Dear design office,

We build robot cells to order, each for a single customer, who trims, drills and handles boat hulls, vehicle sides and similar large work. We need an overhead gantry: a travelling bridge with two six-axis arms hung upside down from it. We expect to sell ten a year.

The work is up to 6 m wide and 13 m long. The bridge must travel at least 13 m at 0.6 m/s or more, and each arm at least 2.4 m across at 0.9 m/s or more. Each arm carries 240 kg with a reach of 2896 mm. The load's centre lies up to 200 mm past the tool flange, and the tool mostly points down. The flange is ISO 9409-1-160-6-M10 and must come down to 500 mm above the floor. The supporting structure may sink at most 1 mm under the moving weight.

The halls are dusty, at 5 to 40 °C, and run two shifts. Allow a floor of 22 by 13 m and 7.5 m of height. The floor is a plain concrete slab; pits and floor rails are not allowed. Fork trucks enter from both sides and need openings 3.5 m wide and 2.4 m high. The supply is 400 V three-phase, 50 kVA, with air at 6 bar. Wherever people work at height, access and guardrails follow ISO 14122.

Everything must travel on ordinary trailers, so no piece may be longer than 12 m, and no single lift on site may exceed 8 t.

It should cost us no more than 600,000 euros to build, arms included. Between our works and regular suppliers we can have machining of all sizes, forging, plastics moulding, sheet and plate work, foundry work of every usual kind, gear cutting, extrusion, welding, heat treatment, coating and electronics.

Regards,
Head of projects

**Design reasoning**

**Raised runways keep the floor free**

A portal on floor rails is ruled out by the fork trucks and the slab. The bridge therefore runs on two raised runways, 8400 mm apart, on bolted-down columns. The foot plates leave 7280 mm between them for 6 m work.

The bridge and what travels with it need about 4.4 m of track, so 14.6 m of travel takes runways 18,990 mm long. Four columns a side at 5230 mm leave openings of 5230 − 1050 = 4180 mm between foot plates.

**Sharing out 1 mm of sag**

A carriage with arm and load weighs about 2.65 t, or 26 kN. The worst case for the bridge is both carriages side by side, 1090 mm each side of the middle. The girder is a box 900 mm wide with 10 mm webs, a 15 mm sole and a 12 mm top, so I is about 6.25 × 10⁹ mm⁴. Its sag is P·a·(3L² − 4a²)/24EI = 0.44 mm, with a = 3110 and L = 8400 mm.

Each runway then carries about 89 kN. Its section, 810 wide and 1030 mm deep, has I of about 7.4 × 10⁹ mm⁴. As a point load on a simple span, PL³/48EI = 0.17 mm. Three columns a side would be cheaper, but at a pitch of 7845 mm the runway sags 0.58 mm. On this cautious basis the sum becomes 1.02 mm, with nothing left for rails and rollers. Four columns give 0.61 mm.

**Where to cut a 19 m runway**

In one piece a runway is too long for the trailer and weighs over 8 t (54,100 mm² × 19 m × 7850 kg/m³ = 8.1 t before fittings). Two halves would meet in the middle of a span, where bending is greatest. Three lengths of 5843, 7304 and 5843 mm put both joints about 1 m from a column, where bending is less. Twelve M20 bolts close each joint, reached through hand slots in the outer webs.

Each runway is two narrow boxes with a channel between them. The channel is 670 mm deep and takes an energy chain of 240 mm bend radius out of the way.

**Rollers that hold both ways**

An arm stretched sideways tips its carriage with about 15 kNm. Over rails 1 m apart that is 15 kN, more than the 13 kN of weight hanging on each rail, so one side would lift. Every block therefore has rollers above and below a hardened flat rail.

Profiled ball rails would need seats true over the whole length. Here the seats are butt-welded from lengths of 1461 and 1778 mm and milled after welding, and each runway has two bolted joints, so each roller stands on an eccentric and is set to the rail on site. That also suits the price.

Of the two saddles, only the left one has side rollers. A 10 K difference between bridge and floor changes the span by 1 mm, and guides on both sides would bind.

**Driving the axes on rails**

The bridge with deck, arms and loads is about 18 t. Each saddle has an 18 Nm servo, a 30:1 gearbox and a module 6 pinion of 20 teeth: 18 × 30 × 0.95/0.06 = 8.55 kN rated, twice that at peak. Reaching 0.67 m/s in one second takes 12 kN, plus about 2 kN of rolling drag, against 17.1 kN rated for the pair. The motor then turns at 3200 rpm.

A carriage uses the same motor with 12:1 and a module 4 pinion of 21 teeth. It gives 4.9 kN for 2.65 t, at 1 m/s.

**Height from the arms, not from a slide**

A vertical slide under each carriage would add another driven axis, mass and cost. The arm can do without it if it hangs at the right height. With its base at 3850 mm, the flange comes down to 3850 − 675 − 1350 − 1201 − 240 = 384 mm above the floor.

The reach follows from a 350 mm shoulder offset, a 1350 mm link and a 1200 mm forearm. With the link 5° from horizontal it is 350 + 1345 + 1201 = 2896 mm.

**The shoulder carries everything**

I estimate the link at 250 kg, the forearm at 180 kg and the wrist at 70 kg. At full stretch with the tool down, A2 holds 9.81 × (250 × 0.65 + 180 × 1.46 + 310 × 2.55) = 11.9 kNm. A 54 Nm motor on a 267:1 reducer gives 12.3 kNm rated and 20.4 kNm peak at 85 % efficiency. With the tool straight out the need rises to 13.0 kNm.

A3 needs 4.9 kNm and has 5.8. A4 and A5 need about 1.1 kNm and have 1.35 and 1.42. A6 has 0.89 kNm, enough for a load 0.38 m off its axis. A1 has no weight to lift; its 11.8 kNm peak brings about 3400 kg m² to 105°/s in roughly half a second.

The reducers are bought cycloidal units that contain the joints' main bearings.

**Wrist motors behind the elbow**

Three 8 kg motors at the wrist would add 24 × 9.81 × 1.55 = 365 Nm to a shoulder with nothing to spare. They sit behind the elbow and drive three shafts, one inside the other, through the forearm.

The innermost is 15 mm thick and 1287 mm long. Alone it would whirl at about 1100 rpm, and it must run at 4500. Four bronze bushes in the tube around it, 392 mm apart, raise that to about 11,900 rpm. But the outer tube, 35 mm thick, carries the other two over about 1 m, and on plain supports all three whirl together at about 4300 rpm. The forearm must get a bearing at mid-length, unless a closer sum with the reducer's grip clears 4500 rpm with room.

**Cabinets that travel along**

With cabinets on the floor, every motor lead would run the length of the hall in a moving chain. On a deck in front of the bridge, only supply, signals, earth and air pass through the runway chains. Two more chains on the girder serve the carriages, and each arm's harness passes through the hollow A1 reducer.

Bolted to the girder, the 4.5 t deck would twist it with 44 kN × 1.25 m = 55 kNm, and footsteps would reach the tools. It rolls on its own trucks and is towed by two links on each side. The three cabinets are rated 13.5, 13.5 and 20 kVA.

**Making ten a year**

Eighty columns and ten bridges do not pay for special tooling. Columns, runways, girder, saddles and carriages are cut from plate and welded, and their seats are milled afterwards. Rails and deck frame are sawn stock.

Twenty arms a year suit sand castings with milled seats; dies would not pay. Base, rotating column and link are ductile iron. Forearm and wrist housings are aluminium A356, because their weight hangs on the shoulder.

Motors, reducers, gearboxes, track rollers, mitre gears, belts, chains, cabinets and pendants are bought.

**Putting it up and servicing it**

Columns are anchored and levelled, then come the runways, rails and racks. Saddles follow, then the girder with its rails, at about 5.3 t the heaviest lift. Deck, pendant boom, carriages and arms come after it. The wrist belts lie under screwed covers, and the motor belts are tensioned by sliding their motors. A fixed caged ladder serves the deck at the near end.

**Check against the brief**

- Travel: met, 14.6 m along, and 2.74 m across for each arm while the other stands at its own end.
- Speed: met by calculation, 0.67 and 1.0 m/s.
- Reach and flange height: met, 2896 mm, and 384 mm directly below the shoulder. Flange pattern: met.
- Payload of 240 kg: to be tested. With the tool down, A2 has only about 3 % to spare at full stretch, on estimated masses that leave out the tool hose and its box. Straight out at full stretch, it exceeds its continuous rating by about 6 %, so that pose is for short moves only until A2 gets a 300:1 reducer and the arm, weighed with hose and box, proves light enough for it: 54 × 300 × 0.85 = 13.8 kNm, at 90 instead of 101°/s, is just 6 % above the need. The motor's peak must then be limited to 80 Nm, which keeps the gearing at 80 × 300 × 0.85 = 20.4 kNm.
- Sag: 0.61 mm calculated for the beams' bending; to be tested with shear, saddles, carriage plates, rails and rollers.
- Space: met, about 19.2 by 11.4 m and 6.6 m high. The pendants hang 3.43 m from the middle and clear 6 m work.
- Floor: met, no pits or rails. The columns' bolts end in sole strips, whose anchors into the slab aren't in the model yet; to work them out we must ask the buyer for the slab's thickness and strength.
- Openings: met with the bridge at its near end, 4.18 m wide and 2.75 m high; where cables rise beside the third columns, about 4.0 m and 2.5 m. Missed on the right wherever else the bridge stands in front of an opening, because the pendants and their coiled leads hang there to about 0.8 m above the floor. The pendants must move to holders on the right columns, and their boom, which itself hangs to 1.5 m, must come off; the length of the leads and the room for them in the right runway's chain have to be worked out.
- Supply: met by the cabinets' ratings, 47 kVA, which leaves 3 kVA for their coolers and service outlets. An arm that lifts its load at full stretch and full speed draws about 25 kW for a moment, nearly twice its controller's rating, and two at once take the whole supply. The controllers must slow such lifts and keep them apart, by limits still to be worked out, and the peaks are to be tested. Air: met, the service unit is rated 10 bar for the hall's 6.
- Transport and lifts: met, 9.62 m and about 5.3 t.
- ISO 14122: missed. The handrail is 1206 mm above the floor, but the gap between toe board and knee rail is 517.5 mm where 500 is allowed; lowering the knee rail by 17.5 mm cures that. Neighbouring rail panels stand 67 mm apart where 75 is the least; making each panel 8 mm shorter cures that. Toward the girder only the deck's ends have rails, and the girder's top is just 438 mm above the floor, so rails must still be added there. With the bridge away, the ladder's landing is open to a 4.6 m drop and needs a self-closing gate.
- Dust, temperature and two-shift duty: rollers and reducers are sealed, but the racks lie open and need covers; life to be tested. The makers must confirm the ratings of motors and cabinets at 40 °C.
- Cost: not costed, so the 600,000 euros aren't shown to suffice; that sum is due before release. Welded plate, adjustable rollers, sand castings and the missing vertical slide serve it.

Still open: the deck can be left by ladder only with the bridge at its near end. For a fire or breakdown anywhere else it must carry a rescue descender, whose anchor on the deck frame has to be worked out. The right pinion's backlash changes by 0.73 mm for each millimetre that its saddle floats, so it must be set with room. There are no overtravel switches or end buffers on the arm joints; the controllers' safe position monitoring limits them. Their stopping distances at full speed have to be worked out; joints that overrun need buffers. The bridge's end buffers must each take about 2 kJ, which is to be tested.

The model that follows still lacks all these changes. I will hold back its release until the cost is summed, the columns have their anchors, the landing its gate, the deck its full rails and its descender, and the pendants and their boom are out of the trucks' way.

design.py (build123d, millimetres) builds the pieces and their assembly, and ends with product, the parts list, where each made piece names the folder of its shop programs. Its other words: bodies: what moves as one, the first standing still; joins: how the copies of a body hold; joints: a tree, each at 0 in the pose drawn; stops: copies that meet at the end of a range; couples: gears, screws, belts and cables; cables: drawn only; order: each copy with the way it comes from, and how far; show: about six seconds of the product at work; stands: false if it is held, hung or bolted down; mounted: what a wall, door or bench holds; yearly: how many are made in a year; spec: the ratings, loads, sizes and flows of such a product; drives: what moves each axis; tools: tool points with their payload. Part 1 of 6:

FILE: design.py
"""Travelling-bridge gantry with two inverted six-axis arms of 240 kg payload and 2896 reach.


The arm's pieces are drawn upright, x forward and y to the arm's left, and are turned over as a whole."""
import functools
import math
from bisect import bisect
from collections import defaultdict, namedtuple
from itertools import accumulate

from build123d import *


X, Y, Z = Vector(1, 0, 0), Vector(0, 1, 0), Vector(0, 0, 1)
BOTH = (-1, 1)
CUT = Mode.SUBTRACT

# ---- Standard threads and screws
PITCH = {3: 0.5, 4: 0.7, 5: 0.8, 6: 1, 8: 1.25, 10: 1.5, 12: 1.75, 16: 2, 20: 2.5, 24: 3}
TAP_DRILL = {3: 2.5, 4: 3.3, 5: 4.2, 6: 5, 8: 6.8, 10: 8.5, 12: 10.2, 16: 14, 20: 17.5, 24: 21}
CLEAR = {3: 3.4, 4: 4.5, 5: 5.5, 6: 6.6, 8: 9, 10: 11, 12: 13.5, 16: 17.5, 20: 22, 24: 25}
CAP_HEAD = {3: (5.5, 2.5), 4: (7, 3), 5: (8.5, 4), 6: (10, 5), 8: (13, 6), 10: (16, 8), 12: (18, 10), 16: (24, 14), 20: (30, 17)}  # across, key
HEX_HEAD = {20: (30, 12.5), 24: (36, 15)}  # across flats, high
DOG_SCREW_L, DOG_D, DOG_L = 10, 4, 3  # ISO 4028 M6; its dog stands in a hole in the shaft
# Every screw goes in to its torque, with thread locker.
WELD_STOCK = 5  # on the seats and joint faces of weldments, which are milled and drilled after welding

# ---- Columns, each about its shaft's middle with the flare toward -x
SPAN, COLUMN_PITCH, COLUMNS, COLUMN_TOP = 8400, 5230, 4, 2740
SHAFT, SHAFT_WALL = (730, 800), 10
SHAFT_HOLE_D, SHAFT_HOLE_X, SHAFT_HOLE_Z = 65, 167, (440, 2315)
SOLE_T, FOOT_PLATE_T, FOOT_PLATE_X, FOOT_PLATE_W = 30, 30, (-1040, 560), 1050
ANCHOR_X, ANCHOR_Y = (-890, -460, 470), 455
FLARE, FLARE_W = (550, 1275), 748
GUSSET_T, FOOT_GUSSET, CAP_GUSSET, GUSSET_X, FLARE_GUSSET_X = 15, (105, 255), (50, 420), 330, -760
CAP, CAP_T = (770, 910), 30
CAP_SCREWS = [(i * x, k * 428) for i in BOTH for k in BOTH for x in (150, 215, 280)]

# ---- Racks, pinions and their gearboxes
Rack = namedtuple("Rack", "module teeth size screw screws pitch_line pinion ratio reach")
X_RACK = Rack(6, 155, 60, 12, 6, 206, 20, 30, 110)
Y_RACK = Rack(4, 283, 40, 10, 6, 345, 21, 12, 140)
X_RACKS, BACKLASH, GEARBOX_SHAFT, GEARBOX_NOSE, GEARBOX_L, GEARBOX_CIRCLE = 6, 0.05, 40, 120, 210, 170
DRIVE_FLANGE_D, DRIVE_FLANGE_T, DRIVE_FLANGE_CIRCLE = 320, 20, 280
X_DRIVE_Y, Y_DRIVE_X = 830, -870
# The flats that carry rails and racks are butt-welded from lengths of half a rack, which the mill's table takes
CHORD_L, GIRDER_SEAT_L = (rack.teeth * math.pi * rack.module / 2 for rack in (X_RACK, Y_RACK))

# ---- Runways, each about its own middle line
RUNWAY_START, END_LENGTH, MID_LENGTH = -1635, 4 * CHORD_L, 5 * CHORD_L
RUNWAY_W, RUNWAY_LOW, RUNWAY_TOP, BOX_W, END_PLATE_TOP = 810, COLUMN_TOP + CAP_T, 3800, 210, 3690
CHANNEL_Z = 3130  # the floor between the two boxes, deep enough for the energy chain's bend
WEB_T, CHORD_T, SOFFIT_T, END_BAR_T, END_PLATE_T = 8, 20, 12, 20, 15
HAND_SLOT, HAND_SLOT_Y, HAND_SLOT_Z = (130, 380), 170, 3300
SPLICE_Z = [2892 + 157 * k for k in range(6)]
STRIP, STRIP_Z = (60, 8), 2883
RAIL, RAIL_LAP, RAIL_SCREW = (120, 30), 60, 95  # width and thickness, how far it stands out, its screws from the running edge
X_RAIL_PITCH, Y_RAIL_PITCH = CHORD_L / 4, GIRDER_SEAT_L / 6  # of the screws
X_TRAVEL = (-100, 14500)  # from the trucks at the runways' near end to the saddles at their far end
STOP_X, STOP_BLOCK, X_BUFFER, Y_BUFFER = -302, (80, 80, 114), (100, 150), (80, 80)
TRAY, TRAY_T, TRAY_L, TRAY_X, TRAY_START, TRAYS = (210, 100), 3, 1820, -545, 9730, 4
TRAY_BRACKET, TRAY_SCREW, TRAY_WINDOW = (60, 25, 480), 15, (0, 250, 140, 260, 30)
FEED_HOLE, X_LOOP_Y = (5500, 0, 280, 300, 40), -500  # where the bridge's cables enter the channel, and where they turn
X_CHAIN_X, X_CHAIN, CHAIN_DRIVER = -75, (190, 40, 240), (220, 340)  # its middle in the channel; width, side bands, bend radius

# ---- Roller blocks: x along the rail, y out from its edge, z from its middle
BLOCK_L, BLOCK_H, BLOCK_Y, BLOCK_PITCH = 300, 230, (5, 100), 850
ROLLER_D, ROLLER_W, ROLLER_X, ROLLER_PLAY, SIDE_ROLLER = 90, 35, 100, 0.03, (20, 72, 29)
STUD, STUD_THREAD, COLLAR, ECCENTRIC, STUD_NUT = (30, 63), (1.5, 32), (35, 29), 1.5, (46, 15)  # NUKRE 90: its collar sets it to the rail
STUD_SEAT, NUT_WELL = 45, 66
SIDE_PIN, SIDE_PIN_Z, SIDE_THROW, SIDE_LOCK_Z = (16, 24), (-55, 113), 1, 70  # an eccentric pin sets the side roller to the rail; its journals and ends
BLOCK_SCREWS = [(side * 42, y) for side in BOTH for y in (32, 76)]
GUARD_T, GUARD_REACH, GUARD_SCREWS, BAND_W = 2, -45, [(side * 30, 55) for side in BOTH], 100

# ---- Bridge, about the girder's middle line
BRIDGE_Y, GIRDER_L, GIRDER_W, GIRDER_LOW, GIRDER_TOP = 1650, 9580, 900, 4070, 5022
GIRDER_SOLE_T, GIRDER_WEB_T, GIRDER_TOP_T, GIRDER_END, GIRDER_FOOT = 15, 10, 12, (1060, 20), (1120, 1060, 50)
GIRDER_SEAT = (120, 25)
GIRDER_BOLTS = [(x, side * 490) for side in BOTH for x in (-420, -140, 140, 420)]
SADDLE, HEAVY_T, SKIRT_T, SKIRT_Z, BEARER_W = (1170, 2300), 40, 25, (3750, 4068), 80
BLOCK_LANE = 415  # from the middle of a saddle or truck to the milled seats of its roller housings
PUMP_X, PUMP_BRACKET, PUMP = -590, (140, 280, 4), (110, 100, 370)
CHAIN_BRACKET, CHAIN_BRACKET_PITCH, CHAIN_TROUGH, CHAIN_TROUGH_L, CHAIN_Y, CHAIN_FLOOR = (760, 220), 750, (740, 130), 1435, -990, 4860
CHAIN, CHAIN_TOP, CHAIN_PITCH, CHAIN_RUN, CHAIN_TAIL, CHAIN_BED, CHAIN_TROUGH_X, CHAIN_TROUGH_Y = (340, 100), 5500, 125, 1860, 465, (400, 3550), 150, -830

# ---- Carriages, each about its plate's middle
CARRIAGE, CARRIAGE_X, ARM_X, ARM_PAD = (2100, 1320), (-950, 1885), 360, (130, 300)
CARRIAGE_BUFFER_Y, SKIRT_BUFFER_Y = (-100, 250, 600), 425
BLOCK_SEAT = (310, 105, 10)
CABLE_HOLE, CABLE_HOLE_D = (-620, 565), 90
MAST, MAST_AT, MAST_FOOT = (100, 100, 6), (425, 600), (200, 116, 12)
VALVE_AT, VALVE_T, VALVE_DROP, VALVE_PANEL, VALVE_WINGS, VALVE_FOOT = (-300, 215), 4, 245, (385, 165), (110, 175), (150, 130)
VALVE_Y, REGULATOR_Y, TERMINAL_BOX = 85, 215, (110, 125, 85)

# ---- Deck
DECK_L, DECK_Y, DECK_W, DECK_LOW, DECK_BEAM = 9550, -540, 1600, 4370, (60, 210, 8)
DECK_TOP = DECK_LOW + DECK_BEAM[1]
JOIST_X, FLOOR_T, TOE_H, FLOOR_SCREW_Y = (520, 2000, 3500), 4, 120, (-610, -210, 210, 610)
FLOOR_BEARER, FLOOR_BEARER_X = (12, 70), (30, 1040, 1560, 2370, 2740, 3120, 3900, 4310)
FLOOR_HOLE, FLOOR_HOLE_X, FLOOR_HOLE_Y = (260, 110), (720, 1370, 2930), 140
TROUGH, TROUGH_X, TROUGH_Y, TROUGH_LIP = (590, 245), (440, 3600), (-395, 305), 20
DUCT, DUCT_Y = (860, 260, 3), (-1352, 880)
TRUCK, TRUCK_Y, TRUCK_BEAM, BOLSTER, BOLSTER_L = (1100, 1700), -640, (450, 180, 8), (80, 220, 10), 1145
DECK_SOLE, POST_PAD_T = (300, 8), 10
TRUCK_ROLLER_Y, HANGER_W, HANGER_Y, HANGER_H, HANGER_HOOD, HANGER_TAPER = (-485, 745), 130, (-45, 80), 205, 90, (65, 30)
TOW_X, TOW_END, TOW_EYE = 385, 60, (54, 30)
NOSE_BRACKET, NOSE_FOOT, NOSE_T = (960, 470, 180), 100, 20
NOSE_SCREWS = [(side * (x + 14 * (z == 105)), z) for side in BOTH for x in (72, 168) for z in (50, 105, 155)]
NOSE_FOOT_X, NOSE_RIB_X = (70, 175, 290, 340, 390, 440), (-228, -122, 0, 122, 228)
POST, POST_LOW, HANDRAIL_Z, KNEE_Z, POST_FOOT = (45, 45, 3), 4440, 5790, 5240, (110, 190, 8)
PANEL_W, PANEL_GAP = {"front": 1513, "side": 713, "rear": 560}, 67
GATE_W, GATE_GAP, GATE_STOP, HINGE = 830, 26, (150, 130, 8), (30, 120)  # the gap is too wide to pinch a finger
CONTROLLER, CONTROLLER_X, DRIVE_CABINET, DRIVE_CABINET_X, CABINET_Y = (792, 558, 1085), (465, 1370), (740, 500, 1400), 2860, -1200
CABINET_RAIL, LUG, CABINET_LUG_T, FAN_AT, FAN_D = (3540, 60, 12), 24, 10, (240, 0, 295), 190
SIGN_FRAME, STRUT, CROSS_STRUT, CROSS_STRUT_Z, SIGN_GUSSET = (645, 565), (40, 40, 3), (41, 2.5, 700), (95, 500), (230, 190)
SWITCH_BOX, SWITCH_BOX_AT, COOLER_T = (250, 150, 485), (330, 880), 70
BOOM, BOOM_X, BOOM_Y, BOOM_TOP_Y, BOOM_LOW, BOOM_BRACE, BOOM_LUG_T = (50, 50, 3), 3610, -985, (-1330, -290), 1520, (600, 1400), 15
ARM_PENDANT, GANTRY_PENDANT, PENDANT_BACK, PENDANT_FRONT = (235, 270), (300, 235), 42, 30
PENDANT_PITCH, HOLDER_LEAN, HOLDER_FACE, HOLDER_DROP, COIL_R = 535, 15, 220, 400, 165

# ---- Ladder, about the middle of its rungs
LADDER_AT, LADDER_W, STILE, RUNG_D, RUNG_PITCH = (5400, -260), 480, (60, 30, 3), 30, 280
HOOP, HOOP_BAR, HOOP_Z, GRAB_RAIL, LANDING = (784, 760), (70, 6), (2450, 3250, 4050, 4640, 5180, 5690), (480, 1180), (560, 900, 10)
HOOP_R, CAGE_BAR = 360, (40, 6)
STAY_Z, AIR_Z, SOCKET_PLATE, SOCKET_PLATE_Z = 2560, 1400, (760, 330, 10), (1660, 1790)

# ---- Arm: axes, and the angles at which it is parked
SHOULDER_X, SHOULDER_Z = 350, 675
LINK_L, FOREARM_L, ELBOW_OFFSET, FLANGE_L = 1350, 1200, 41, 240
PARKED = {"A1": 0, "A2": -132, "A3": 153, "A4": 0, "A5": -111, "A6": 0}
LIMITS = {"A1": (-185, 185), "A2": (-140, -5), "A3": (-120, 155), "A4": (-350, 350), "A5": (-122.5, 122.5), "A6": (-350, 350)}
SPEEDS = {"A1": 105, "A2": 101, "A3": 107, "A4": 136, "A5": 129, "A6": 206}
STOCK = 4  # on cast faces that are machined
HOLD_D = 8  # holes by which a piece is screwed to the mill's table; some are then tapped for harness clips

# ---- Servo motors, each with holding brake and resolver. Peak is the amplifier's limit, set to what the gearing bears
Servo = namedtuple("Servo", "square length flange spigot circle screw shaft shaft_l rated peak kg plug", defaults=[0.78])
MAIN_MOTOR = Servo(180, 260, 16, 130, 200, 12, 32, 58, 27, 54, 24)
SHOULDER_MOTOR = Servo(220, 260, 20, 200, 235, 12, 38, 70, 54, 90, 42, 0.48)  # an inverted arm has no balancer
GANTRY_MOTOR = MAIN_MOTOR._replace(length=250, rated=18, peak=36, kg=20)
WRIST_MOTOR = Servo(110, 225, 10, 80, 125, 8, 15, 60, 8, 12, 8)
SPIGOT_L = 3
KEYS = {15: (5, 2.3), 32: (10, 3.3), 38: (10, 3.3), 40: (12, 3.3)}  # DIN 6885: width, depth in the hub

# ---- Two-stage cycloidal reducers with their own main bearings
Reducer = namedtuple("Reducer", "d flange body length pilot circle count screw out out_circle out_count out_screw input ratio kg input_kg")
A4_CASE_ANGLES = [top + side * turn for top in (90, 270) for side in BOTH for turn in (15, 42)]
A4_OUTPUT_ANGLES = [top + side * turn for top in (90, 270) for side in BOTH for turn in (15, 39, 63)]
REDUCERS = {
    "A1": Reducer(490, 40, 420, 140, 400, 456, 16, 16, 380, 330, 12, 16, 50, 256, 105, 1.9),
    "A2": Reducer(440, 35, 370, 130, 310, 408, 16, 16, 320, 240, 16, 16, 58, 267, 92, 1.9),
    "A3": Reducer(360, 30, 300, 120, 240, 332, 16, 12, 260, 190, 12, 16, 50, 252, 56, 3.4),
    "A4": Reducer(212, 50, 168, 85, 150, 190, A4_CASE_ANGLES, 8, 140, 118, A4_OUTPUT_ANGLES, 8, 46, 198, 16, 0.3),
    "A5": Reducer(184, 15, 146, 55, 140, 166, 9, 8, 120, 98, 16, 8, 36, 209, 7, 0.17),
    "A6": Reducer(184, 35, 146, 55, 140, 166, 8, 8, 120, 80, 12, 8, 36, 131, 8, 0.17),
}
PILOT_L, SCALLOP = 5, (28, 20)  # the heads of the A1 and A2 case screws lie in scallops of the rim: width, depth
PLAY = 0.04  # of a key or a keyed shaft
TIGHT, SMALL_TIGHT, BEARING_TIGHT, RING_TIGHT = 0.05, 0.03, 0.02, 0.01  # of a press fit on 35 to 40, on 15, of a bearing in its seat, and on its shaft (k5)
EFFICIENCY = 0.85

# ---- Base frame
BASE_H, BASE_WALL = 235, 15
BASE_DRUM = [(0, -STOCK), (472, -STOCK), (420, 182), (274, 206), (262, BASE_H + STOCK), (0, BASE_H + STOCK)]
BASE_ROOM = [(0, -60), (453, -60), (456, -STOCK), (408, 169), (250, 195), (196, 200), (196, 300), (0, 300)]
FOOT_ANGLES = (45, 135, 225, 315)
FOOT_R, FOOT_W, FOOT_H, FOOT_BOLT_R, FOOT_BOLT_GAP = 515, 290, 42, 468, 130
FOOT_NICHE_R = 392
JUNCTION_X, JUNCTION_L, JUNCTION_W, JUNCTION_H = -600, 290, 330, 300
JUNCTION_WINDOW, JUNCTION_PLATE, JUNCTION_Z = (220, 170), (280, 230), 150
JUNCTION_PLATE_T = 3
SOCKET_Y, SOCKET_DROP, POWER_SOCKET_D, DATA_SOCKET_D = 55, 45, 40, 23
BOARD, BOARD_HOLES, BOARD_RISE, STANDOFF_H = (140, 70, 1.6), (130, 60), 40, 12  # resolver converter
BOARD_PLUGS, BOARD_INLET, AIR_HOLE, AIR_HOLE_D = [20 * (k - 2.5) for k in range(6)], (-50, 20), (0, -66), 16.2

# ---- Rotating column. Rows: x, lowest and highest z, then the two sides as -y, fullness, parting
RING_R, RING_LOW, RING_TOP, SKIRT_R = 245, 297, 418, 224
COLUMN_ROWS = [(-150, 378, 450, -170, 14, 4, 0), (-60, 372, 590, -228, 14, 4, 0), (50, 370, 720, -238, 14, 4, 0), (150, 372, 825, -238, 14, 4, 0),
               (250, 405, 898, -222, 14, 4, 0), (340, 430, 920, -190, 14, 4, 0), (430, 444, 906, -158, 14, 4, 0), (500, 481, 869, -134, 14, 4, 0),
               (555, 541, 809, -112, 14, 4, 0), (585, 606, 744, -84, 12, 3, 0), (595, 655, 695, -45, 8, 2.5, 0)]
COLUMN_ROOM = [(-75, 424, 520, -190, -26, 4, -40), (50, 420, 692, -218, -22, 4, -40), (150, 420, 800, -220, -22, 4, -40), (250, 430, 876, -204, -22, 4, -40),
               (340, 450, 900, -172, -22, 4, -40), (430, 465, 885, -140, -22, 4, -40), (500, 508, 842, -114, -22, 4, -40), (550, 575, 775, -90, -22, 4, -40),
               (572, 645, 705, -60, -26, 3, -40)]
COLUMN_WINDOW, A2_SEAT_Y = 322, -20
A1_MOTOR_X, A1_MOTOR_Z, MOTOR_BAY, HARNESS_HOLE = -135, RING_TOP - STOCK, (60, 110), 80
HOSE_FRAME, HOSE_FRAME_D = [(-165, 150, 392), (-390, 150, 590), (40, 150, 650)], 46
RING_LUG, RING_LUG_ANGLES, RING_LUG_Z = (34, 44, 58), (124, 327), 380

# ---- Link arm. Rows: x from the shoulder, the two sides in y, the two edges in z, fullness
LINK_ROWS = [(10, -442, -146, -208, 208, 5), (260, -442, -166, -182, 182, 5), (600, -442, -226, -150, 150, 4.5), (950, -440, -254, -136, 136, 4.5),
             (1170, -426, -262, -144, 144, 4.5), (1340, -372, -266, -160, 160, 4.5)]
LINK_BARRELS = {"A2": (440, -78, -250, 330), "A3": (344, -255, -384, 270)}  # diameter, inner and outer face in y, the opening for the hub's screws
LINK_WALL, LINK_FLOOR, LINK_EDGE, LINK_SKIRT, LINK_SCOOP = 14, 35, 22, 396, [(20, -250), (135, -450)]
LINK_CLAMP_X, LINK_CLIP_X, LINK_CLIP_Z, GAUGE_Y = (290, 950), (260, 1130), (-60, 60), -110

# ---- Arm housing, about the forearm's axis. Rows as for the column
HOUSING_REAR, HOUSING_NOSE, A3_SEAT_Y, A3_MOTOR_Y = -225, 850, -140, 108
HOUSING_ROWS = [(HOUSING_REAR - STOCK, -192, 192, -88, 88, 6, 0), (-140, -186, 204, -94, 104, 5, 0), (0, -162, 216, -100, 122, 4, 0), (150, -150, 190, -108, 120, 3.2, 0),
                (300, -136, 146, -118, 118, 2.6, 0), (600, -114, 114, -112, 112, 2.1, 0), (HOUSING_NOSE + STOCK, -106, 106, -107, 107, 2.05, 0)]
HOUSING_ROOM = [(-203, -174, 178, -70, 72, 6, 0), (-140, -170, 188, -78, 88, 5, 0), (0, -146, 200, -80, 104, 4, 0), (150, -134, 173, -88, 104, 3.2, 0),
                (300, -121, 131, -103, 103, 2.6, 0), (600, -99, 99, -97, 97, 2.1, 0), (740, -93, 93, -93, 93, 2, 0), (820, -78, 78, -78, 78, 2, 0)]
BELT_SLOT, BULKHEAD_X, BULKHEAD = (334, 84), -150, (22, 96)
DRESS_BOSS_X, DRESS_Z = (-90, 130), 232
MOTOR_PLATE, MOTOR_PLATE_T, WRIST_MOTOR_PITCH, LANTERN_L = (170, 372), 12, 125, 80
MID_PLATE_H, SLIDE_TRAVEL, SLIDE_SLOT_Z = 114, 3, (90, 150)  # the A4 and A5 motors slide this far each way, to tension their belts
MOTOR_PLATE_SCREWS = [(side * 70, z) for z in (0, *SLIDE_SLOT_Z, *(-z for z in SLIDE_SLOT_Z)) for side in BOTH]

# ---- Wrist, about its centre, drawn half a turn round
NECK_X, NECK_R, NECK_BORE = -270, 84, 84
FORK_GAP, CHEEK_Y, CHEEK_R, CHEEK_TAIL_R = 78, 107, 114, 60
FORK_THROAT = [(-98, 0), (-122, 44), (-160, 66), (-182, 92), (-200, 130)]
CROSS_X = {"A5": -210, "A6": -150}
FILLER_X = -246
COVER_FLANGE, COVER_RIM = 8, 12
# The domes of the belt covers. Rows: height, radius about the wrist's centre, radius about the cross shaft
COVER_DOMES = {"A5": [(0, 102, 48), (24, 96, 46.5), (40, 76, 43), (47, 46, 36)], "A6": [(0, 102, 48), (19, 96, 47), (35, 76, 43), (42, 46, 36)]}
COVER_ROOMS = {"A5": [(-3, 97, 43.5), (22, 91.5, 41.5), (35.5, 73, 38.5), (42, 44, 33.5)], "A6": [(-3, 97, 43.5), (16, 91.5, 42), (30.5, 73, 38.5), (37, 44, 33.5)]}
BELT_SIDE = {"A5": 1, "A6": -1}
COVER_SCREW_ANGLES = (25, 100, 125)  # two about the wrist's centre, one about the cross shaft
SWING_Y, SWING_NOSE, SWING_HUB_R = 74, 165, 69
SWING_OUTLINE = [(0, -63), (50, -61), (73, -35), (73, 120), (92, 146), (92, SWING_NOSE + STOCK), (0, SWING_NOSE + STOCK)]
SWING_ROOM = [(0, -40), (42, -40), (42, 72), (26, 76), (26, CHEEK_Y + STOCK), (52, CHEEK_Y + STOCK), (56, 140), (66, 152), (66, 220), (0, 220)]
MITRE_MODULE, MITRE_TEETH, MITRE_FACE, MITRE_BACK, MITRE_SCREW = 2.5, 20, 11, 42, 36
CARTRIDGE_D, CARTRIDGE_FLANGE, CARTRIDGE_T, CARTRIDGE_CIRCLE, CARTRIDGE_BORE = 60, 82, 6, 71, 25
SHAFT_D, SHAFT_TOE = 15, 18
BUSH_PLAY, BUSH_BOND = 0.06, 0.25  # the bushes are bonded in with retaining compound, in line on a mandrel
A4_TUBE, A5_TUBE = (35, 28), (25, 17)  # outside, inside
A4_TUBE_X, A5_TUBE_X = (-188, 915), (-223, FOREARM_L + CROSS_X["A5"] - SHAFT_TOE)
A6_SHAFT_X = (-255, FOREARM_L + CROSS_X["A6"] - SHAFT_TOE)
BUSH_L, BUSHES, COUPLING = 20, 4, (34, 50)  # four bushes a tube keep what runs in it from whirling
SHAFT_BEARING, NOSE_BEARING, TUBE_BEARING, SWING_BEARING = (15, 32, 9), (25, 47, 12), (35, 62, 14), (60, 78, 10)  # bore, outside, width
BELT_PITCH, BELT_W, BELT_T, BELT_LAND, PULLEY_W = 5, 15, 1.7, 0.57, 21
WRIST_TEETH, REAR_TEETH, WRIST_HUB_L, REAR_HUB_L, PULLEY_SCREW, PULLEY_KEY = 38, 40, {"A5": 12, "A6": 6}, 12, 26, 11
WRIST_KEY, MITRE_KEY = (5, 18), 31  # DIN 6885 A: the keys carry the torque, and the dog screws only keep gears and pulleys in place
WRIST_BELT_L, IDLER_X, IDLER_D, IDLER_THROW = {"A5": 615, "A6": 500}, {"A5": -112, "A6": -75}, 30, 4
TOOL_FLANGE_D, TOOL_CIRCLE, TOOL_PILOT, TOOL_RECESS, TOOL_BORE, TOOL_SCREW = 184, 160, 100, 10, 25, 10  # ISO 9409-1-160-6-M10

# ---- Dress pack
DRESS_BOX_X, DRESS_BOX_Y, DRESS_BOX_H, DRESS_BOX_T = (-250, 350), (-75, 360), 75, 5
# The hood and its snout: front end, the two sides, height, edge radius. Its wall is what a sheet of 6 thins to
DRESS_HOOD, DRESS_SNOUT, DRESS_HOOD_T, DRESS_RIM, DRESS_DRAFT = (305, 58, 338, 145, 28), (450, 68, 188, 116, 24), 3.7, 22, 6
CLIP_STEM, CLIP_STUD, DRESS_CLIP = 55, 10, (45, 150)  # harness clips, and the hole for one in the box
HOSE_D, HOSE_ARM_L, HOSE_ARM_T, HOSE_ARM_RIM = 70, 290, 15, 18


# ======== Features that the pieces are built with ========
Cut = namedtuple("Cut", "kind points way d depth more")
CUTS = []  # the machined features, as they are built; way points out of the metal


def plane_at(at, way):
    way = Vector(way).normalized()
    across = X if abs(way.X) < 0.9 else Y
    return Plane(origin=at, x_dir=across - way * across.dot(way), z_dir=way)


def spot(at, way):
    return plane_at(at, way).location


def circle_of(at, way, d, count, start=None):
    """Places on a bolt circle: evenly spaced, or at a list of angles."""
    angles = count if isinstance(count, list) else [(180 / count if start is None else start) + 360 * k / count for k in range(count)]
    return [plane_at(at, way).from_local_coords((X * (d / 2)).rotate(Axis.Z, a)) for a in angles]


def row_of(length, count):
    """Even places along a length that starts at 0, half a pitch from its ends."""
    return [length * (k + 0.5) / count for k in range(count)]


def eased(d):
    """The size of a pilot that slides into a milled bore."""
    return d - round(math.sqrt(d) / 100, 2)


def corners(w, h, z=0):
    return [(i * w / 2, k * h / 2, z) for i in BOTH for k in BOTH]


def oblong(x0, x1, y0, y1):
    return [(x0, y0), (x1, y0), (x1, y1), (x0, y1)]


def centred(w, h):
    return oblong(-w / 2, w / 2, -h / 2, h / 2)


def rods(points, way, d, length, mode=Mode.ADD):
    with Locations(*[spot(p, way) for p in points]):
        Cylinder(d / 2, length, align=(Align.CENTER, Align.CENTER, Align.MIN), mode=mode)


def block(x0, x1, y0, y1, z0, z1, mode=Mode.ADD):
    with Locations(((x0 + x1) / 2, (y0 + y1) / 2, (z0 + z1) / 2)):
        Box(abs(x1 - x0), abs(y1 - y0), abs(z1 - z0), mode=mode)


def outline(points, radius=0, holes=(), slots=(), plane=Plane.XY):
    """A sketch: a polygon with rounded corners, less holes (x, y, d) and slots (x, y, w, h, r)."""
    turn = sum(a[0] * b[1] - a[1] * b[0] for a, b in zip(points, points[1:] + points[:1]))
    with BuildSketch(plane) as sketch:
        Polygon(*(points if turn > 0 else points[::-1]), align=None)
        if radius:
            fillet(sketch.vertices(), radius)
        for x, y, d in holes:
            with Locations((x, y)):
                Circle(d / 2, mode=CUT)
        for x, y, w, h, r in slots:
            with Locations((x, y)):
                RectangleRounded(w, h, r, mode=CUT)
    return sketch.sketch


def pear(r, x, tail_r, plane=Plane.XY):
    """A sketch: a circle at the origin and one at x, joined by their tangents."""
    lean = (r - tail_r) / x
    out = math.copysign(1, x)
    rise = out * math.sqrt(1 - lean ** 2)
    a, b = (r * lean, r * rise), (x + tail_r * lean, tail_r * rise)
    with BuildSketch(plane) as sketch:
        with BuildLine():
            ThreePointArc(a, (-out * r, 0), (a[0], -a[1]))
            Line((a[0], -a[1]), (b[0], -b[1]))
            ThreePointArc((b[0], -b[1]), (x + out * tail_r, 0), b)
            Line(b, a)
        make_face()
    return sketch.sketch


def turned(profile, at=(0, 0, 0), way=Z, mode=Mode.ADD, blends=()):
    """Revolves (radius, height) points about way; blends are (number of the point, radius)."""
    frame = plane_at(at, way)
    with BuildSketch(Plane(origin=at, x_dir=frame.x_dir, z_dir=-frame.y_dir)) as sketch:
        add(outline(profile))
        for k, radius in blends:
            fillet(sketch.vertices().sort_by_distance((*profile[k], 0))[0], radius)
    revolve(sketch.sketch, Axis(at, way), mode=mode)


def sleeve(bore, d, z0, z1, lead=0):
    """The profile of a ring or, without a bore, a shaft, with lead-in chamfers outside."""
    r = d / 2
    return [(bore / 2, z0), *([(r - lead, z0), (r, z0 + lead), (r, z1 - lead), (r - lead, z1)] if lead else [(r, z0), (r, z1)]), (bore / 2, z1)]


def machine(kind, points, way, d, depth, above=0, **more):
    points, way = [Vector(p) for p in points], Vector(way)
    rods([p + way * above for p in points], -way, d, depth + above, CUT)
    CUTS.append(Cut(kind, points, way, d, depth, dict(more, above=above)))


def pointed_holes(points, way, d, depth):
    """What a 118 degree drill leaves, whose full diameter goes this deep."""
    with BuildPart(mode=Mode.PRIVATE) as hole:
        turned([(0, 0), (d / 2, 0), (d / 2, -depth), (0, -depth - 0.3 * d)])
    with Locations(*[spot(p, way) for p in points]):
        add(hole.part, mode=CUT)


def drill(points, way, d, depth, blind=False):
    machine("drill", points, way, d, depth, blind=blind)
    if blind:
        pointed_holes(points, way, d, depth)


def dog_holes(d, heights, way=X, wall=None):
    """For the dogs of set screws, in a shaft along z; in a tube they go through its wall."""
    drill([way * (d / 2) + Z * z for z in heights], way, DOG_D, wall + 1 if wall else DOG_L + 0.5, blind=not wall)


def ream(points, way, d, depth, blind=False):
    machine("ream", points, way, d, depth, blind=blind)
    if blind:
        pointed_holes(points, way, d - 0.3, depth + 0.5)


def spot_face(points, way, d, above):
    """A flat seat at each point, for a screw's head."""
    machine("flat", points, way, d, 0, above)


def slot(points, way, along, w, length, depth):
    """A milled slot with round ends."""
    points = [Vector(p) for p in points]
    with BuildSketch(*[Plane(p, along, way) for p in points]) as sketch:
        SlotOverall(length, w)
    extrude(sketch.sketch, depth, dir=-way, mode=CUT)
    CUTS.append(Cut("slot", points, way, w, depth, dict(along=along, length=length)))


def key_floor(d):
    """From a shaft's axis to the floor of its keyseat, which is shallower in the thin tubes."""
    return d / 2 - (3 if d == SHAFT_D else 2.5)


def keyseats(d, heights, way):
    slot([way * (d / 2) + Z * z for z in heights], way, Z, *WRIST_KEY, d / 2 - key_floor(d))


def keyway(d, z0, z1):
    """In a hub of the wrist's drive line, toward -x."""
    w = WRIST_KEY[0]
    block(-key_floor(d) - w - 0.3, 0, -w / 2, w / 2, z0, z1, CUT)


def tap(points, way, m, depth, blind=False):
    drilled = depth + 2.5 * PITCH[m]
    machine("tap", points, way, m, depth, drilled=drilled if blind else None)
    if blind:
        pointed_holes(points, way, TAP_DRILL[m], drilled)


def face(at, way, d, inner=0, stock=STOCK):
    """Mills a round seat flat; inner is the hole that is already there."""
    machine("face", [at], way, d, 0, stock + 1, inner=inner)


def bore(at, way, d, depth, rough=None, lead=0.8):
    """Mills a bore with a lead-in chamfer, from the cored hole or, with rough=0, from the solid."""
    machine("bore", [at], way, d, depth, rough=d - 2 * STOCK if rough is None else rough, lead=lead)
    if lead:
        turned([(0, 0), (d / 2 + lead, 0), (d / 2, -lead), (0, -lead)], at, way, CUT)


def folded(path, t, radius, length):
    """Bent sheet: the middle line of its section in x and y, drawn out along z."""
    with BuildSketch() as sketch:
        with BuildLine():
            FilletPolyline(*path, radius=radius + t / 2)
        trace(line_width=t)
    extrude(sketch.sketch, length, dir=Z)
    CUTS.append(Cut("fold", [Vector(p) for p in path], Z, t, length, dict(radius=radius)))


def tube(w, h, wall, length, start=0, end=0):
    """Hollow section along z; start and end are mitres, which move the cut by their tangent times x."""
    reach = w * 2
    with BuildSketch(Plane.XY.offset(-reach)) as sketch:
        RectangleRounded(w, h, 2 * wall)
        RectangleRounded(w - 2 * wall, h - 2 * wall, wall, mode=CUT)
    extrude(sketch.sketch, length + 2 * reach)
    split(bisect_by=Plane(origin=(0, 0, 0), z_dir=Z.rotate(Axis.Y, -start)), keep=Keep.TOP)
    split(bisect_by=Plane(origin=(0, 0, length), z_dir=Z.rotate(Axis.Y, -end)), keep=Keep.BOTTOM)
    CUTS.append(Cut("saw", [], Z, 0, length, dict(w=w, h=h, wall=wall, start=start, end=end)))


def plate(points, t, radius=0, holes=(), slots=()):
    with BuildPart() as part:
        extrude(outline(points, radius, holes, slots), t)
    return part.part


def sawn_tube(size, length, start=0, end=0):
    with BuildPart() as part:
        tube(*size, length, start, end)
    return part.part


def sawn_channel(size, length, start=0, end=0):
    """Channel section along z, its back on y = 0 and its flanges toward +y; start and end are mitres, which move the cut by their tangent times y."""
    flange, high, wall = size
    with BuildPart() as part:
        block(-high / 2, high / 2, 0, flange, -high, length + high)
        block(wall - high / 2, high / 2 - wall, wall, flange, -high, length + high, CUT)
        split(bisect_by=Plane(origin=(0, 0, 0), z_dir=Z.rotate(Axis.X, start)), keep=Keep.TOP)
        split(bisect_by=Plane(origin=(0, 0, length), z_dir=Z.rotate(Axis.X, end)), keep=Keep.BOTTOM)
    CUTS.append(Cut("saw", [], Z, 0, length, dict(w=high, h=flange, wall=wall, start=start, end=end, channel=True)))
    return part.part


def ring(bore_d, d, z0, z1, lead=0):
    with BuildPart() as part:
        turned(sleeve(bore_d, d, z0, z1, lead))
    return part.part


def section(x, y0, y1, z0, z1, n, mid, slope):
    """The outline of a casting across x. n: 2 an ellipse, 6 nearly square. Both halves lean in from mid by slope, the draft."""
    y, half, edges = (y0 + y1) / 2, (y1 - y0) / 2, []
    for high in (z1 - mid, z0 - mid):
        lean = min(slope * abs(high), 0.6 * half)
        turns = [k * math.pi / 400 for k in range(401)]
        rise = [abs(math.sin(t)) ** (2 / n) if 0 < k < 400 else 0 for k, t in enumerate(turns)]
        fine = [Vector(x, y + (half - lean * r) * math.copysign(abs(math.cos(t)) ** (2 / n), math.cos(t)), mid + high * r) for t, r in zip(turns, rise)]
        run = [0, *accumulate((b - a).length for a, b in zip(fine, fine[1:]))]
        spots = [(bisect(run, s := run[-1] * k / 12) - 1, s) for k in range(1, 12)]
        points = [fine[0], *(fine[i] + (fine[i + 1] - fine[i]) * ((s - run[i]) / (run[i + 1] - run[i])) for i, s in spots), fine[-1]]
        ways = [Vector(0, -lean, way * high).normalized() * (run[-1] / 12) for way in (1, -1)]
        edges.append(Edge.make_spline(points, ways, parameters=list(range(13)), scale=False))
    return Wire(edges)


def even(rows, count):
    """Rows at even steps, on curves that pass through the given ones and never overshoot them."""
    steps = [math.hypot(b[0] - a[0], max(abs(v - u) for u, v in zip(a[1:5], b[1:5]))) for a, b in zip(rows, rows[1:])]
    rates = [[(v - u) / h for u, v in zip(a, b)] for a, b, h in zip(rows, rows[1:], steps)]
    slopes = [rates[0], *([2 * p * q / (p + q) if p * q > 0 else 0 for p, q in zip(a, b)] for a, b in zip(rates, rates[1:])), rates[-1]]
    out = []
    for i in range(count):
        s, k = i * sum(steps) / (count - 1), 0
        while k < len(steps) - 1 and s > steps[k]:
            s, k = s - steps[k], k + 1
        t, h = s / steps[k], steps[k]
        out.append([(1 + 2 * t) * (1 - t) ** 2 * a + t * (1 - t) ** 2 * h * p + t * t * (3 - 2 * t) * b + t * t * (t - 1) * h * q
                    for a, b, p, q in zip(rows[k], rows[k + 1], slopes[k], slopes[k + 1])])
    return out


def sculpted(rows, plane=Plane.XY, count=20, draft=1.5):
    """A smooth solid along x through rows (x, y0, y1, z0, z1, n, mid)."""
    rows = [(*r, 0)[:7] for r in rows]
    rows = even(rows, count)
    near = [(rows[max(k - 1, 0)], rows[min(k + 1, count - 1)]) for k in range(count)]
    steep = [min(math.hypot(1, max(abs(b[1] - a[1]), abs(b[2] - a[2])) / (b[0] - a[0])), 4) for a, b in near]
    return Solid.make_loft([plane * section(*r, math.tan(math.radians(draft)) * s) for r, s in zip(rows, steep)])


# ======== Standard parts ========
def hexagon(flats, z0, z1, mode=Mode.ADD):
    with BuildSketch(Plane.XY.offset(z0)) as sketch:
        RegularPolygon(flats / 2, 6, major_radius=False)
    extrude(sketch.sketch, z1 - z0, mode=mode)


def shank(m, length):
    return [(0, -length), (m / 2 - 0.6, -length), (m / 2, 0.6 - length), (m / 2, 0)]


def make_cap_screw(m, length):
    across, key = CAP_HEAD[m]
    with BuildPart() as part:
        turned([*shank(m, length), (across / 2, 0), (across / 2, m), (0, m)])
        hexagon(key, 0.45 * m, m, CUT)
    return part.part


def make_hex_bolt(m, length):
    with BuildPart() as part:
        turned([*shank(m, length), (0, 0)])
        hexagon(HEX_HEAD[m][0], 0, HEX_HEAD[m][1])
    return part.part


def make_set_screw(m, length):
    with BuildPart() as part:
        turned([*shank(m, length), (0, 0)])
        hexagon(m / 2, -m / 2, 0, CUT)
    return part.part


def make_dog_screw():
    with BuildPart() as part:
        turned([*shank(6, DOG_SCREW_L - DOG_L), (0, 0)])
        rods([(0, 0, 0)], -Z, DOG_D - PLAY, DOG_SCREW_L)
        hexagon(3, -3, 0, CUT)
    return part.part


def make_nut(m, flats, height, insert=0):
    with BuildPart() as part:
        hexagon(flats, 0, height)
        rods([(0, 0, 0)], Z, 0.9 * flats, height + insert)
        rods([(0, 0, 0)], Z, m, height + insert, CUT)
    return part.part


def make_gland():
    with BuildPart() as part:
        turned([(0, -8), (8, -8), (8, 3.5), (7.6, 3.5), (7.6, 5.5), (10.6, 5.5), (10.6, 19), (7.6, 25), (0, 25)])
        hexagon(19, 0, 3.5)
        rods([Z * -8], Z, 10, 33, CUT)
    return part.part


def make_harness_clip(d, m):
    """A strap round a harness that runs along x, on a stud toward -z."""
    with BuildPart() as part:
        turned([*shank(m, CLIP_STEM), (0, 0)])
        turned(sleeve(0, d + 5, -6, 6), way=X)
        turned(sleeve(0, d, -6, 6), way=X, mode=CUT)
    return part.part


LUG_T, LUG_MOUTH = 2, Vector(24, 0, 3.75)


def make_earth_lug():
    """Its palm lies on z = 0, and its wire leaves along +x."""
    with BuildPart() as part:
        extrude(pear(6, 12, 3.5), LUG_T, dir=Z)
        rods([LUG_MOUTH], -X, 7.4, 11)
        rods([LUG_MOUTH], -X, 5.5, 8, CUT)
        rods([(0, 0, 0)], Z, 6.4, LUG_T, CUT)
    return part.part


def make_dowel(d, length):
    return ring(0, d, 0, length, d / 10)


def make_bearing_ring(size, outer):
    bore_d, d, width = size
    seat = bore_d - RING_TIGHT * (size != SWING_BEARING)  # the swing bearing's inner ring stands still, and slides on
    r, back, middle = (bore_d + 0.32 * (d - bore_d)) / 2 + 0.05 * outer, (d if outer else seat) / 2, width / 2
    with BuildPart() as part:
        turned([(back, 0), (r, 0), (r, middle - 2), (r - 1.5, middle), (r, middle + 2), (r, width), (back, width)])
    return part.part


# ======== Columns ========
SHAFT_LOW = SOLE_T + FOOT_PLATE_T
SHAFT_H = COLUMN_TOP - CAP_T - SHAFT_LOW


def lifted(points, z):
    return [(x, y, z) for x, y, *_ in points]


def sized(points, d):
    return [(x, y, d) for x, y, *_ in points]


def tapped_plate(points, t, threads, m, radius=0, holes=(), slots=()):
    with BuildPart() as part:
        extrude(outline(points, radius, holes, slots), t)
        tap(lifted(threads, t), Z, m, t)
    return part.part


def bar(w, h, length):
    """Solid stock along z."""
    extrude(outline(centred(w, h)), length)
    CUTS.append(Cut("saw", [], Z, 0, length, dict(w=w, h=h)))


def sawn_bar(w, h, length):
    with BuildPart() as part:
        bar(w, h, length)
    return part.part


def make_sole_strip():
    return tapped_plate(oblong(FOOT_PLATE_X[0] + 20, FOOT_PLATE_X[1] - 20, -50, 50), SOLE_T, [(x, 0) for x in ANCHOR_X], 24)


def make_column_foot():
    with BuildPart() as part:
        extrude(outline(oblong(*FOOT_PLATE_X, -FOOT_PLATE_W / 2, FOOT_PLATE_W / 2), 12, slots=[(0, 0, 560, 620, 80)]), FOOT_PLATE_T)
        drill([(x, side * ANCHOR_Y, FOOT_PLATE_T) for x in ANCHOR_X for side in BOTH], Z, CLEAR[24], FOOT_PLATE_T)
    return part.part


def make_column_half():
    x, y = (SHAFT[0] - SHAFT_WALL) / 2, (SHAFT[1] - SHAFT_WALL) / 2
    with BuildPart() as part:
        folded([(0, -y), (x, -y), (x, y), (0, y)], SHAFT_WALL, 16, SHAFT_H)
        rods([(SHAFT_HOLE_X, -SHAFT[1] / 2, z - SHAFT_LOW) for z in SHAFT_HOLE_Z], Y, SHAFT_HOLE_D, SHAFT[1], CUT)
    return part.part


def make_flare_side():
    return plate([(0, 0), (FLARE[0], 0), (0, FLARE[1])], SHAFT_WALL)


def make_flare_back():
    return plate(oblong(0, math.hypot(*FLARE), -FLARE_W / 2, FLARE_W / 2), SHAFT_WALL)


def gusset(reach, height):
    with BuildPart() as part:
        with BuildSketch():
            with BuildLine():
                Polyline((18, height), (0, height), (0, 0), (reach, 0), (reach, 18))
                SagittaArc((reach, 18), (18, height), (reach - 18) / 5)
            make_face()
        extrude(amount=GUSSET_T / 2, both=True)
    return part.part


def make_foot_gusset():
    return gusset(*FOOT_GUSSET)


def make_cap_gusset():
    return gusset(*CAP_GUSSET)


def make_column_cap():
    with BuildPart() as part:
        extrude(outline(centred(*CAP), slots=[(0, 0, 560, 620, 80)]), CAP_T)
        drill(lifted(CAP_SCREWS, CAP_T), Z, CLEAR[20], CAP_T)
    return part.part


SOCKET_ROWS = {"Power": [(-128 + 116 * k, -55) for k in range(5)], "Signal": [(x - SOCKET_PLATE[0] / 2, 0) for x in row_of(SOCKET_PLATE[0], 8)]}
SOCKET_SCREW_Y, COLUMN_EARTH = (-20, 140), (-190, -145)
MAIN_SOCKET, MAIN_SOCKET_X, MAIN_PLUG_AT, MAIN_PLUG_L = (155, 280, 130), -292, Vector(0, -140, 75), 230
MAIN_SOCKET_SCREWS = corners(MAIN_SOCKET[0] - 30, MAIN_SOCKET[1] - 30)


def socket_screws(kind):
    large = [(MAIN_SOCKET_X + x, y) for x, y, _ in MAIN_SOCKET_SCREWS] if kind == "Power" else []
    return [(x, y + v) for x, y in SOCKET_ROWS[kind] for v in SOCKET_SCREW_Y] + large


def socket_plate(kind):
    return tapped_plate(centred(*SOCKET_PLATE[:2]), SOCKET_PLATE[2], [COLUMN_EARTH] + socket_screws(kind), 6, 8)


def make_power_socket_plate():
    return socket_plate("Power")


def make_signal_socket_plate():
    return socket_plate("Signal")


def make_wall_socket(d):
    """A surface socket with its plug in it, upright along y."""
    r = d / 2
    with BuildPart() as part:
        extrude(outline(oblong(-r, r, SOCKET_SCREW_Y[0] - 14, SOCKET_SCREW_Y[1] + 14), 8, [(0, y, CLEAR[6]) for y in SOCKET_SCREW_Y]), 6)
        block(-r + 8, r - 8, 10, 110, 0, r + 20)
        turned([(0, -170), (14, -170), (16, -130), (r - 10, -110), (r - 6, -30), (r, -25), (r, 0), (r - 4, 5), (r - 2, 100), (16, 120), (0, 120)], Z * (r + 20), Y)
        rods([(0, SOCKET_SCREW_Y[0], 6)], Z, 14, d + 20, CUT)
    return part.part


def make_main_socket():
    """A switched socket in its wall box, upright along y, its mouth below."""
    w, high, deep = MAIN_SOCKET
    with BuildPart() as part:
        extrude(outline(centred(w, high), 14), deep)
        fillet(part.edges().group_by(Axis.Z)[-1], 6)
        extrude(outline(centred(2 * w, 2 * high), slots=[(0, 0, w - 3, high - 3, 13)], plane=Plane.XY.offset(25)), 3, mode=CUT)  # the lid's seam
        rods(MAIN_SOCKET_SCREWS, Z, CLEAR[6], 6, CUT)
        rods(lifted(MAIN_SOCKET_SCREWS, 6), Z, 14, deep, CUT)
        rods([(0, 40, deep)], Z, 64, 8)  # switch
        block(-8, 8, 5, 75, deep, deep + 26)
        rods([(0, high / 2, MAIN_PLUG_AT.Z)], Y, 46, 28)  # gland
    return part.part


def make_plug_ring():
    with BuildPart() as part:
        turned(sleeve(0, 118, 0, 85), blends=[(1, 22), (2, 22)])
    return part.part


def make_main_plug():
    with BuildPart() as part:
        turned([(0, 85), (36, 85), (36, 165), (40, 168), (40, 200), (26, 212), (24, MAIN_PLUG_L), (0, MAIN_PLUG_L)])
    return part.part


PAD_T, PAD_SCREWS = 15, [(side * 48, 0) for side in BOTH]
AIR_INLET, AIR_OUTLETS = Vector(100, 50, 45), [Vector(-100, y, 45) for y in (38, 66)]


def make_air_unit():
    """Lockable shut-off and dump valve with filter; its back on z = 0, upright along y"""
    with BuildPart() as part:
        extrude(outline(oblong(-62, 62, -16, 60), 6, sized(PAD_SCREWS, CLEAR[10])), 8)
        block(-100, 100, 20, 85, 0, 80)
        rods([(0, 20, 42)], -Y, 62, 130)
        rods([(65, 85, 42)], Y, 50, 35)
        rods([AIR_INLET], -X, 20.955, 14, CUT)  # G1/2, for the hall's air
    return part.part


# ======== Runways; the long plates lie along x ========
WEB_LOW, WEB_TOP, CHANNEL_W = RUNWAY_LOW + SOFFIT_T, RUNWAY_TOP - CHORD_T, RUNWAY_W - 2 * BOX_W
RUNWAY_L = 2 * END_LENGTH + MID_LENGTH
RUNWAY_MID = RUNWAY_START + RUNWAY_L / 2
X_RAIL_EDGE, Y_RAIL_EDGE = RUNWAY_W / 2 + RAIL_LAP, GIRDER_W / 2 + RAIL_LAP
Y_RAIL_L, X_RACK_MID = 2 * GIRDER_SEAT_L, RUNWAY_START + RUNWAY_L - X_RACKS * CHORD_L  # no rack lies where only the trucks run


def rack_length(rack):
    return rack.teeth * math.pi * rack.module


def rack_screw(rack):
    """From the pitch line back to the row of screws."""
    return 2 * rack.size / 3 - rack.module


def rack_holes(rack, count):
    """Along a line of racks, from its middle."""
    return [x - count * rack_length(rack) / 2 for x in row_of(count * rack_length(rack), count * rack.screws)]


def rail_holes(length, pitch=X_RAIL_PITCH):
    return row_of(length, round(length / pitch))


def between_bars(length, y0, y1):
    return oblong(END_BAR_T, length - END_BAR_T, y0, y1)


def outer_web(length):
    return plate(between_bars(length, 0, WEB_TOP - WEB_LOW), WEB_T, slots=[(x, HAND_SLOT_Z - WEB_LOW, *HAND_SLOT, 25) for x in (HAND_SLOT_Y, length - HAND_SLOT_Y)])


def seat_shoulders(rack, rail_edge):
    """From a beam's middle line to the backs of its rack and its rail."""
    return rack.pitch_line - rack.module + rack.size, rail_edge - RAIL[0]


def rail_seat(rack, rail_edge, pitch, width, t):
    """A flat with the milled seats of rack and rail, which lie against the rib between them; y is the distance from the beam's middle line."""
    length, edge = rack_length(rack) / 2, rail_edge - RAIL_LAP
    with BuildPart() as part:
        block(0, length, edge - width, edge, 0, t + WELD_STOCK)
        for y0, y1 in zip((edge - width, edge), seat_shoulders(rack, rail_edge)):
            block(0, length, y0, y1, t, t + WELD_STOCK, CUT)
        tap([(x, rail_edge - RAIL_SCREW, t) for x in rail_holes(length, pitch)], Z, 16, t)
        tap([(x, rack.pitch_line + rack_screw(rack), t) for x in row_of(length, rack.screws // 2)], Z, rack.screw, t)
    return part.part


def make_end_outer_web():
    return outer_web(END_LENGTH)


def make_mid_outer_web():
    return outer_web(MID_LENGTH)


def make_end_inner_web():
    return plate(between_bars(END_LENGTH, 0, WEB_TOP - WEB_LOW), WEB_T)


def make_mid_inner_web():
    return plate(between_bars(MID_LENGTH, 0, WEB_TOP - WEB_LOW), WEB_T)


def make_runway_chord():
    return rail_seat(X_RACK, X_RAIL_EDGE, X_RAIL_PITCH, BOX_W, CHORD_T)


def make_end_soffit():
    return plate(between_bars(END_LENGTH, -RUNWAY_W / 2, RUNWAY_W / 2), SOFFIT_T)


def make_mid_soffit():
    return plate(between_bars(MID_LENGTH, -RUNWAY_W / 2, RUNWAY_W / 2), SOFFIT_T, slots=[FEED_HOLE])


def make_end_channel_floor():
    return plate(between_bars(END_LENGTH, -CHANNEL_W / 2, CHANNEL_W / 2), WEB_T)


def make_mid_channel_floor():
    return plate(between_bars(MID_LENGTH, -CHANNEL_W / 2, CHANNEL_W / 2), WEB_T, slots=[FEED_HOLE])

def make_end_strip():
    return plate(between_bars(END_LENGTH, -STRIP[0] / 2, STRIP[0] / 2), STRIP[1])


def make_mid_strip():
    return plate(between_bars(MID_LENGTH, -STRIP[0] / 2, STRIP[0] / 2), STRIP[1])


def make_runway_diaphragm():
    high = CHANNEL_Z - WEB_T - WEB_LOW
    return plate(oblong(-CHANNEL_W / 2, CHANNEL_W / 2, 0, high), WEB_T, slots=[(0, high / 2, 200, 180, 60)])


def make_runway_end_plate():
    x, high, key, deep = CHANNEL_W / 2, END_PLATE_TOP - RUNWAY_LOW, 22, 125
    half = [(key, deep), (key, 0), (x, 0), (x, high), (key, high), (key, high - deep)]
    return plate(half + [(-u, v) for u, v in half[::-1]], END_PLATE_T)


def make_splice_plate():
    return plate(oblong(-CHANNEL_W / 2, CHANNEL_W / 2, 0, CHANNEL_Z - RUNWAY_LOW), END_PLATE_T)


END_BAR, SPLICE_HOLES = oblong(-BOX_W / 2, BOX_W / 2, 0, WEB_TOP - RUNWAY_LOW), [(0, z - RUNWAY_LOW) for z in SPLICE_Z]


def make_end_bar():
    return plate(END_BAR, END_BAR_T, holes=sized(SPLICE_HOLES, CLEAR[20] + 2))


def make_tapped_end_bar():
    return tapped_plate(END_BAR, END_BAR_T, SPLICE_HOLES, 20)


def make_runway_pad():
    return tapped_plate(centred(*CAP), CAP_T, CAP_SCREWS, 20, slots=[(0, 0, 560, 620, 80)])


def rail(length, pitch=X_RAIL_PITCH):
    """Hardened flat rail along z, its running edge toward +x."""
    with BuildPart() as part:
        bar(*RAIL, length)
        drill([(RAIL[0] / 2 - RAIL_SCREW, RAIL[1] / 2, z) for z in rail_holes(length, pitch)], Y, CLEAR[16], RAIL[1])
    return part.part


def make_end_rail():
    return rail(END_LENGTH)


def make_mid_rail():
    return rail(MID_LENGTH / 2)


def make_bridge_rail():
    return rail(Y_RAIL_L, Y_RAIL_PITCH)


def toothed_rack(rack):
    """Along z, its teeth toward +x, with half a gap at each end."""
    m, half, length = rack.module, rack.size / 2, rack_length(rack)
    flanks = [(half - m + h, math.pi * m / 4 + h * math.tan(math.radians(20))) for h in (-1.25 * m, m + 1)]
    with BuildPart() as part:
        bar(rack.size, rack.size, length)
        comb = [(x, math.pi * m * k + side * z) for k in range(rack.teeth + 1) for side in BOTH for x, z in flanks[::side]]
        extrude(outline(comb + [(half + 5, length + 2 * m), (half + 5, -2 * m)], plane=Plane.XZ), half, both=True, mode=CUT)
        drill([(half - m - rack_screw(rack), half, z) for z in row_of(length, rack.screws)], Y, CLEAR[rack.screw], rack.size)
    return part.part


def make_runway_rack():
    return toothed_rack(X_RACK)


def make_bridge_rack():
    return toothed_rack(Y_RACK)


def make_stop_block():
    w, deep, high = STOP_BLOCK
    with BuildPart() as part:
        bar(w, deep, high)
        tap([(0, deep / 2, high / 2)], Y, 12, 24, blind=True)
    return part.part


def make_buffer(d, length):
    with BuildPart() as part:
        turned(sleeve(0, d, 0, length), blends=[(2, 10)])
        rods([(0, 0, 0)], -Z, 12, 20)
    return part.part


def channel(size, t, length, radius=3):
    """A folded U, open toward +y, its underside on y = 0."""
    x = (size[0] - t) / 2
    folded([(-x, size[1]), (-x, t / 2), (x, t / 2), (x, size[1])], t, radius, length)


def make_cable_tray():
    with BuildPart() as part:
        channel(TRAY, TRAY_T, TRAY_L, 4)
        rods([Z * TRAY_SCREW, Z * (TRAY_L - TRAY_SCREW)], Y, CLEAR[6], TRAY_T, CUT)
        x, z, w, h, radius = TRAY_WINDOW
        extrude(outline(centred(w, h), radius, plane=plane_at((x, 0, z), Y)), TRAY_T, mode=CUT)
    return part.part


def make_tray_bracket():
    with BuildPart() as part:
        bar(*TRAY_BRACKET)
        tap([(side * TRAY_SCREW, TRAY_BRACKET[1] / 2, TRAY[0] / 2) for side in BOTH], Y, 6, 12, blind=True)
    return part.part


# ======== Roller blocks ========
ROLLER_Z = (RAIL[1] + ROLLER_D) / 2 + ROLLER_PLAY
ROLLER_STUDS = [(i * ROLLER_X, BLOCK_Y[0], k * ROLLER_Z) for i in BOTH for k in BOTH]
SIDE_ROLLER_Y = SIDE_ROLLER[1] / 2 + ROLLER_PLAY
BLOCK_HOLDS = [(i * 30, BLOCK_Y[0], k * 32) for i in BOTH for k in BOTH]
SIDE_POCKET = (96, SIDE_ROLLER[2] + 0.4, 71, 11)


def stud_bore(at):
    drill([at], -Y, 25, STUD_SEAT)
    bore(at, -Y, COLLAR[0], STUD_SEAT + 0.5, 25)


def make_roller_housing():
    deep = BLOCK_Y[1] - BLOCK_Y[0]
    with BuildPart() as part:
        block(-BLOCK_L / 2, BLOCK_L / 2, *BLOCK_Y, -BLOCK_H / 2, BLOCK_H / 2)
        extrude(outline(centred(*SIDE_POCKET[:2]), SIDE_POCKET[3], plane=Plane.XZ.offset(-BLOCK_Y[0])), -SIDE_POCKET[2], mode=CUT)
        for at in ROLLER_STUDS:
            stud_bore(at)
        drill(BLOCK_HOLDS, -Y, HOLD_D, deep)
        spot_face([(x, y + STUD_SEAT, z) for x, y, z in ROLLER_STUDS], Y, NUT_WELL, deep - STUD_SEAT)
        for side, d in zip(BOTH, SIDE_PIN):
            ream([(0, SIDE_ROLLER_Y, side * BLOCK_H / 2)], Z * side, d, (BLOCK_H - SIDE_POCKET[1]) / 2 + 1)
        drill([(0, BLOCK_Y[1], SIDE_LOCK_Z)], Y, 16, 30, blind=True)
        tap([(0, BLOCK_Y[1] - 30, SIDE_LOCK_Z)], Y, 12, 25)  # for the screw that locks the pin
        tap(lifted(BLOCK_SCREWS, -BLOCK_H / 2), -Z, 16, 24, blind=True)
        tap(lifted(GUARD_SCREWS, BLOCK_H / 2), Z, 6, 11, blind=True)
    return part.part


def make_roller_pin():
    """Turned by a face spanner until its roller bears on the rail, then locked."""
    (thin, thick), (tip, head), half = SIDE_PIN, SIDE_PIN_Z, SIDE_POCKET[1] / 2
    with BuildPart() as part:
        turned(sleeve(0, eased(thick), half, head))
        turned(sleeve(0, eased(SIDE_ROLLER[0]), -half, half), X * SIDE_THROW)
        turned(sleeve(0, eased(thin), tip, 0, 1))
        drill([(side * 7, 0, head) for side in BOTH], Z, 4, 6, blind=True)
    return part.part


def make_cam_roller():
    """Its shoulder at z = 0, its collar about z, set half-way."""
    with BuildPart() as part:
        turned(sleeve(0, ROLLER_D, 1, 1 + ROLLER_W, 1.5), X * ECCENTRIC)
        turned([*shank(*STUD), (23.5, 0), (23.5, ROLLER_W + 2), (0, ROLLER_W + 2)], X * ECCENTRIC)
        rods([(0, 0, 0)], -Z, eased(COLLAR[0]), COLLAR[1])
        with Locations(X * ECCENTRIC):
            hexagon(14, -STUD[1], 12 - STUD[1], CUT)
    return part.part


def make_block_guard():
    """Keeps fingers from the rollers at both ends of a block; z runs toward the rail from the block's back."""
    x, y = BLOCK_L / 2 + 3, (BLOCK_H + GUARD_T) / 2
    with BuildPart() as part:
        folded([(-x, 3 - y), (-x, y), (x, y), (x, 3 - y)], GUARD_T, 2, BLOCK_Y[1] - GUARD_REACH)
        block(-BLOCK_L, BLOCK_L, -RAIL[1] / 2 - 2, RAIL[1] / 2 + 2, BLOCK_Y[1] - BLOCK_Y[0], 200, CUT)
        rods([(u, BLOCK_H / 2, BLOCK_Y[1] - v) for u, v in GUARD_SCREWS], Y, CLEAR[6], GUARD_T, CUT)
    return part.part
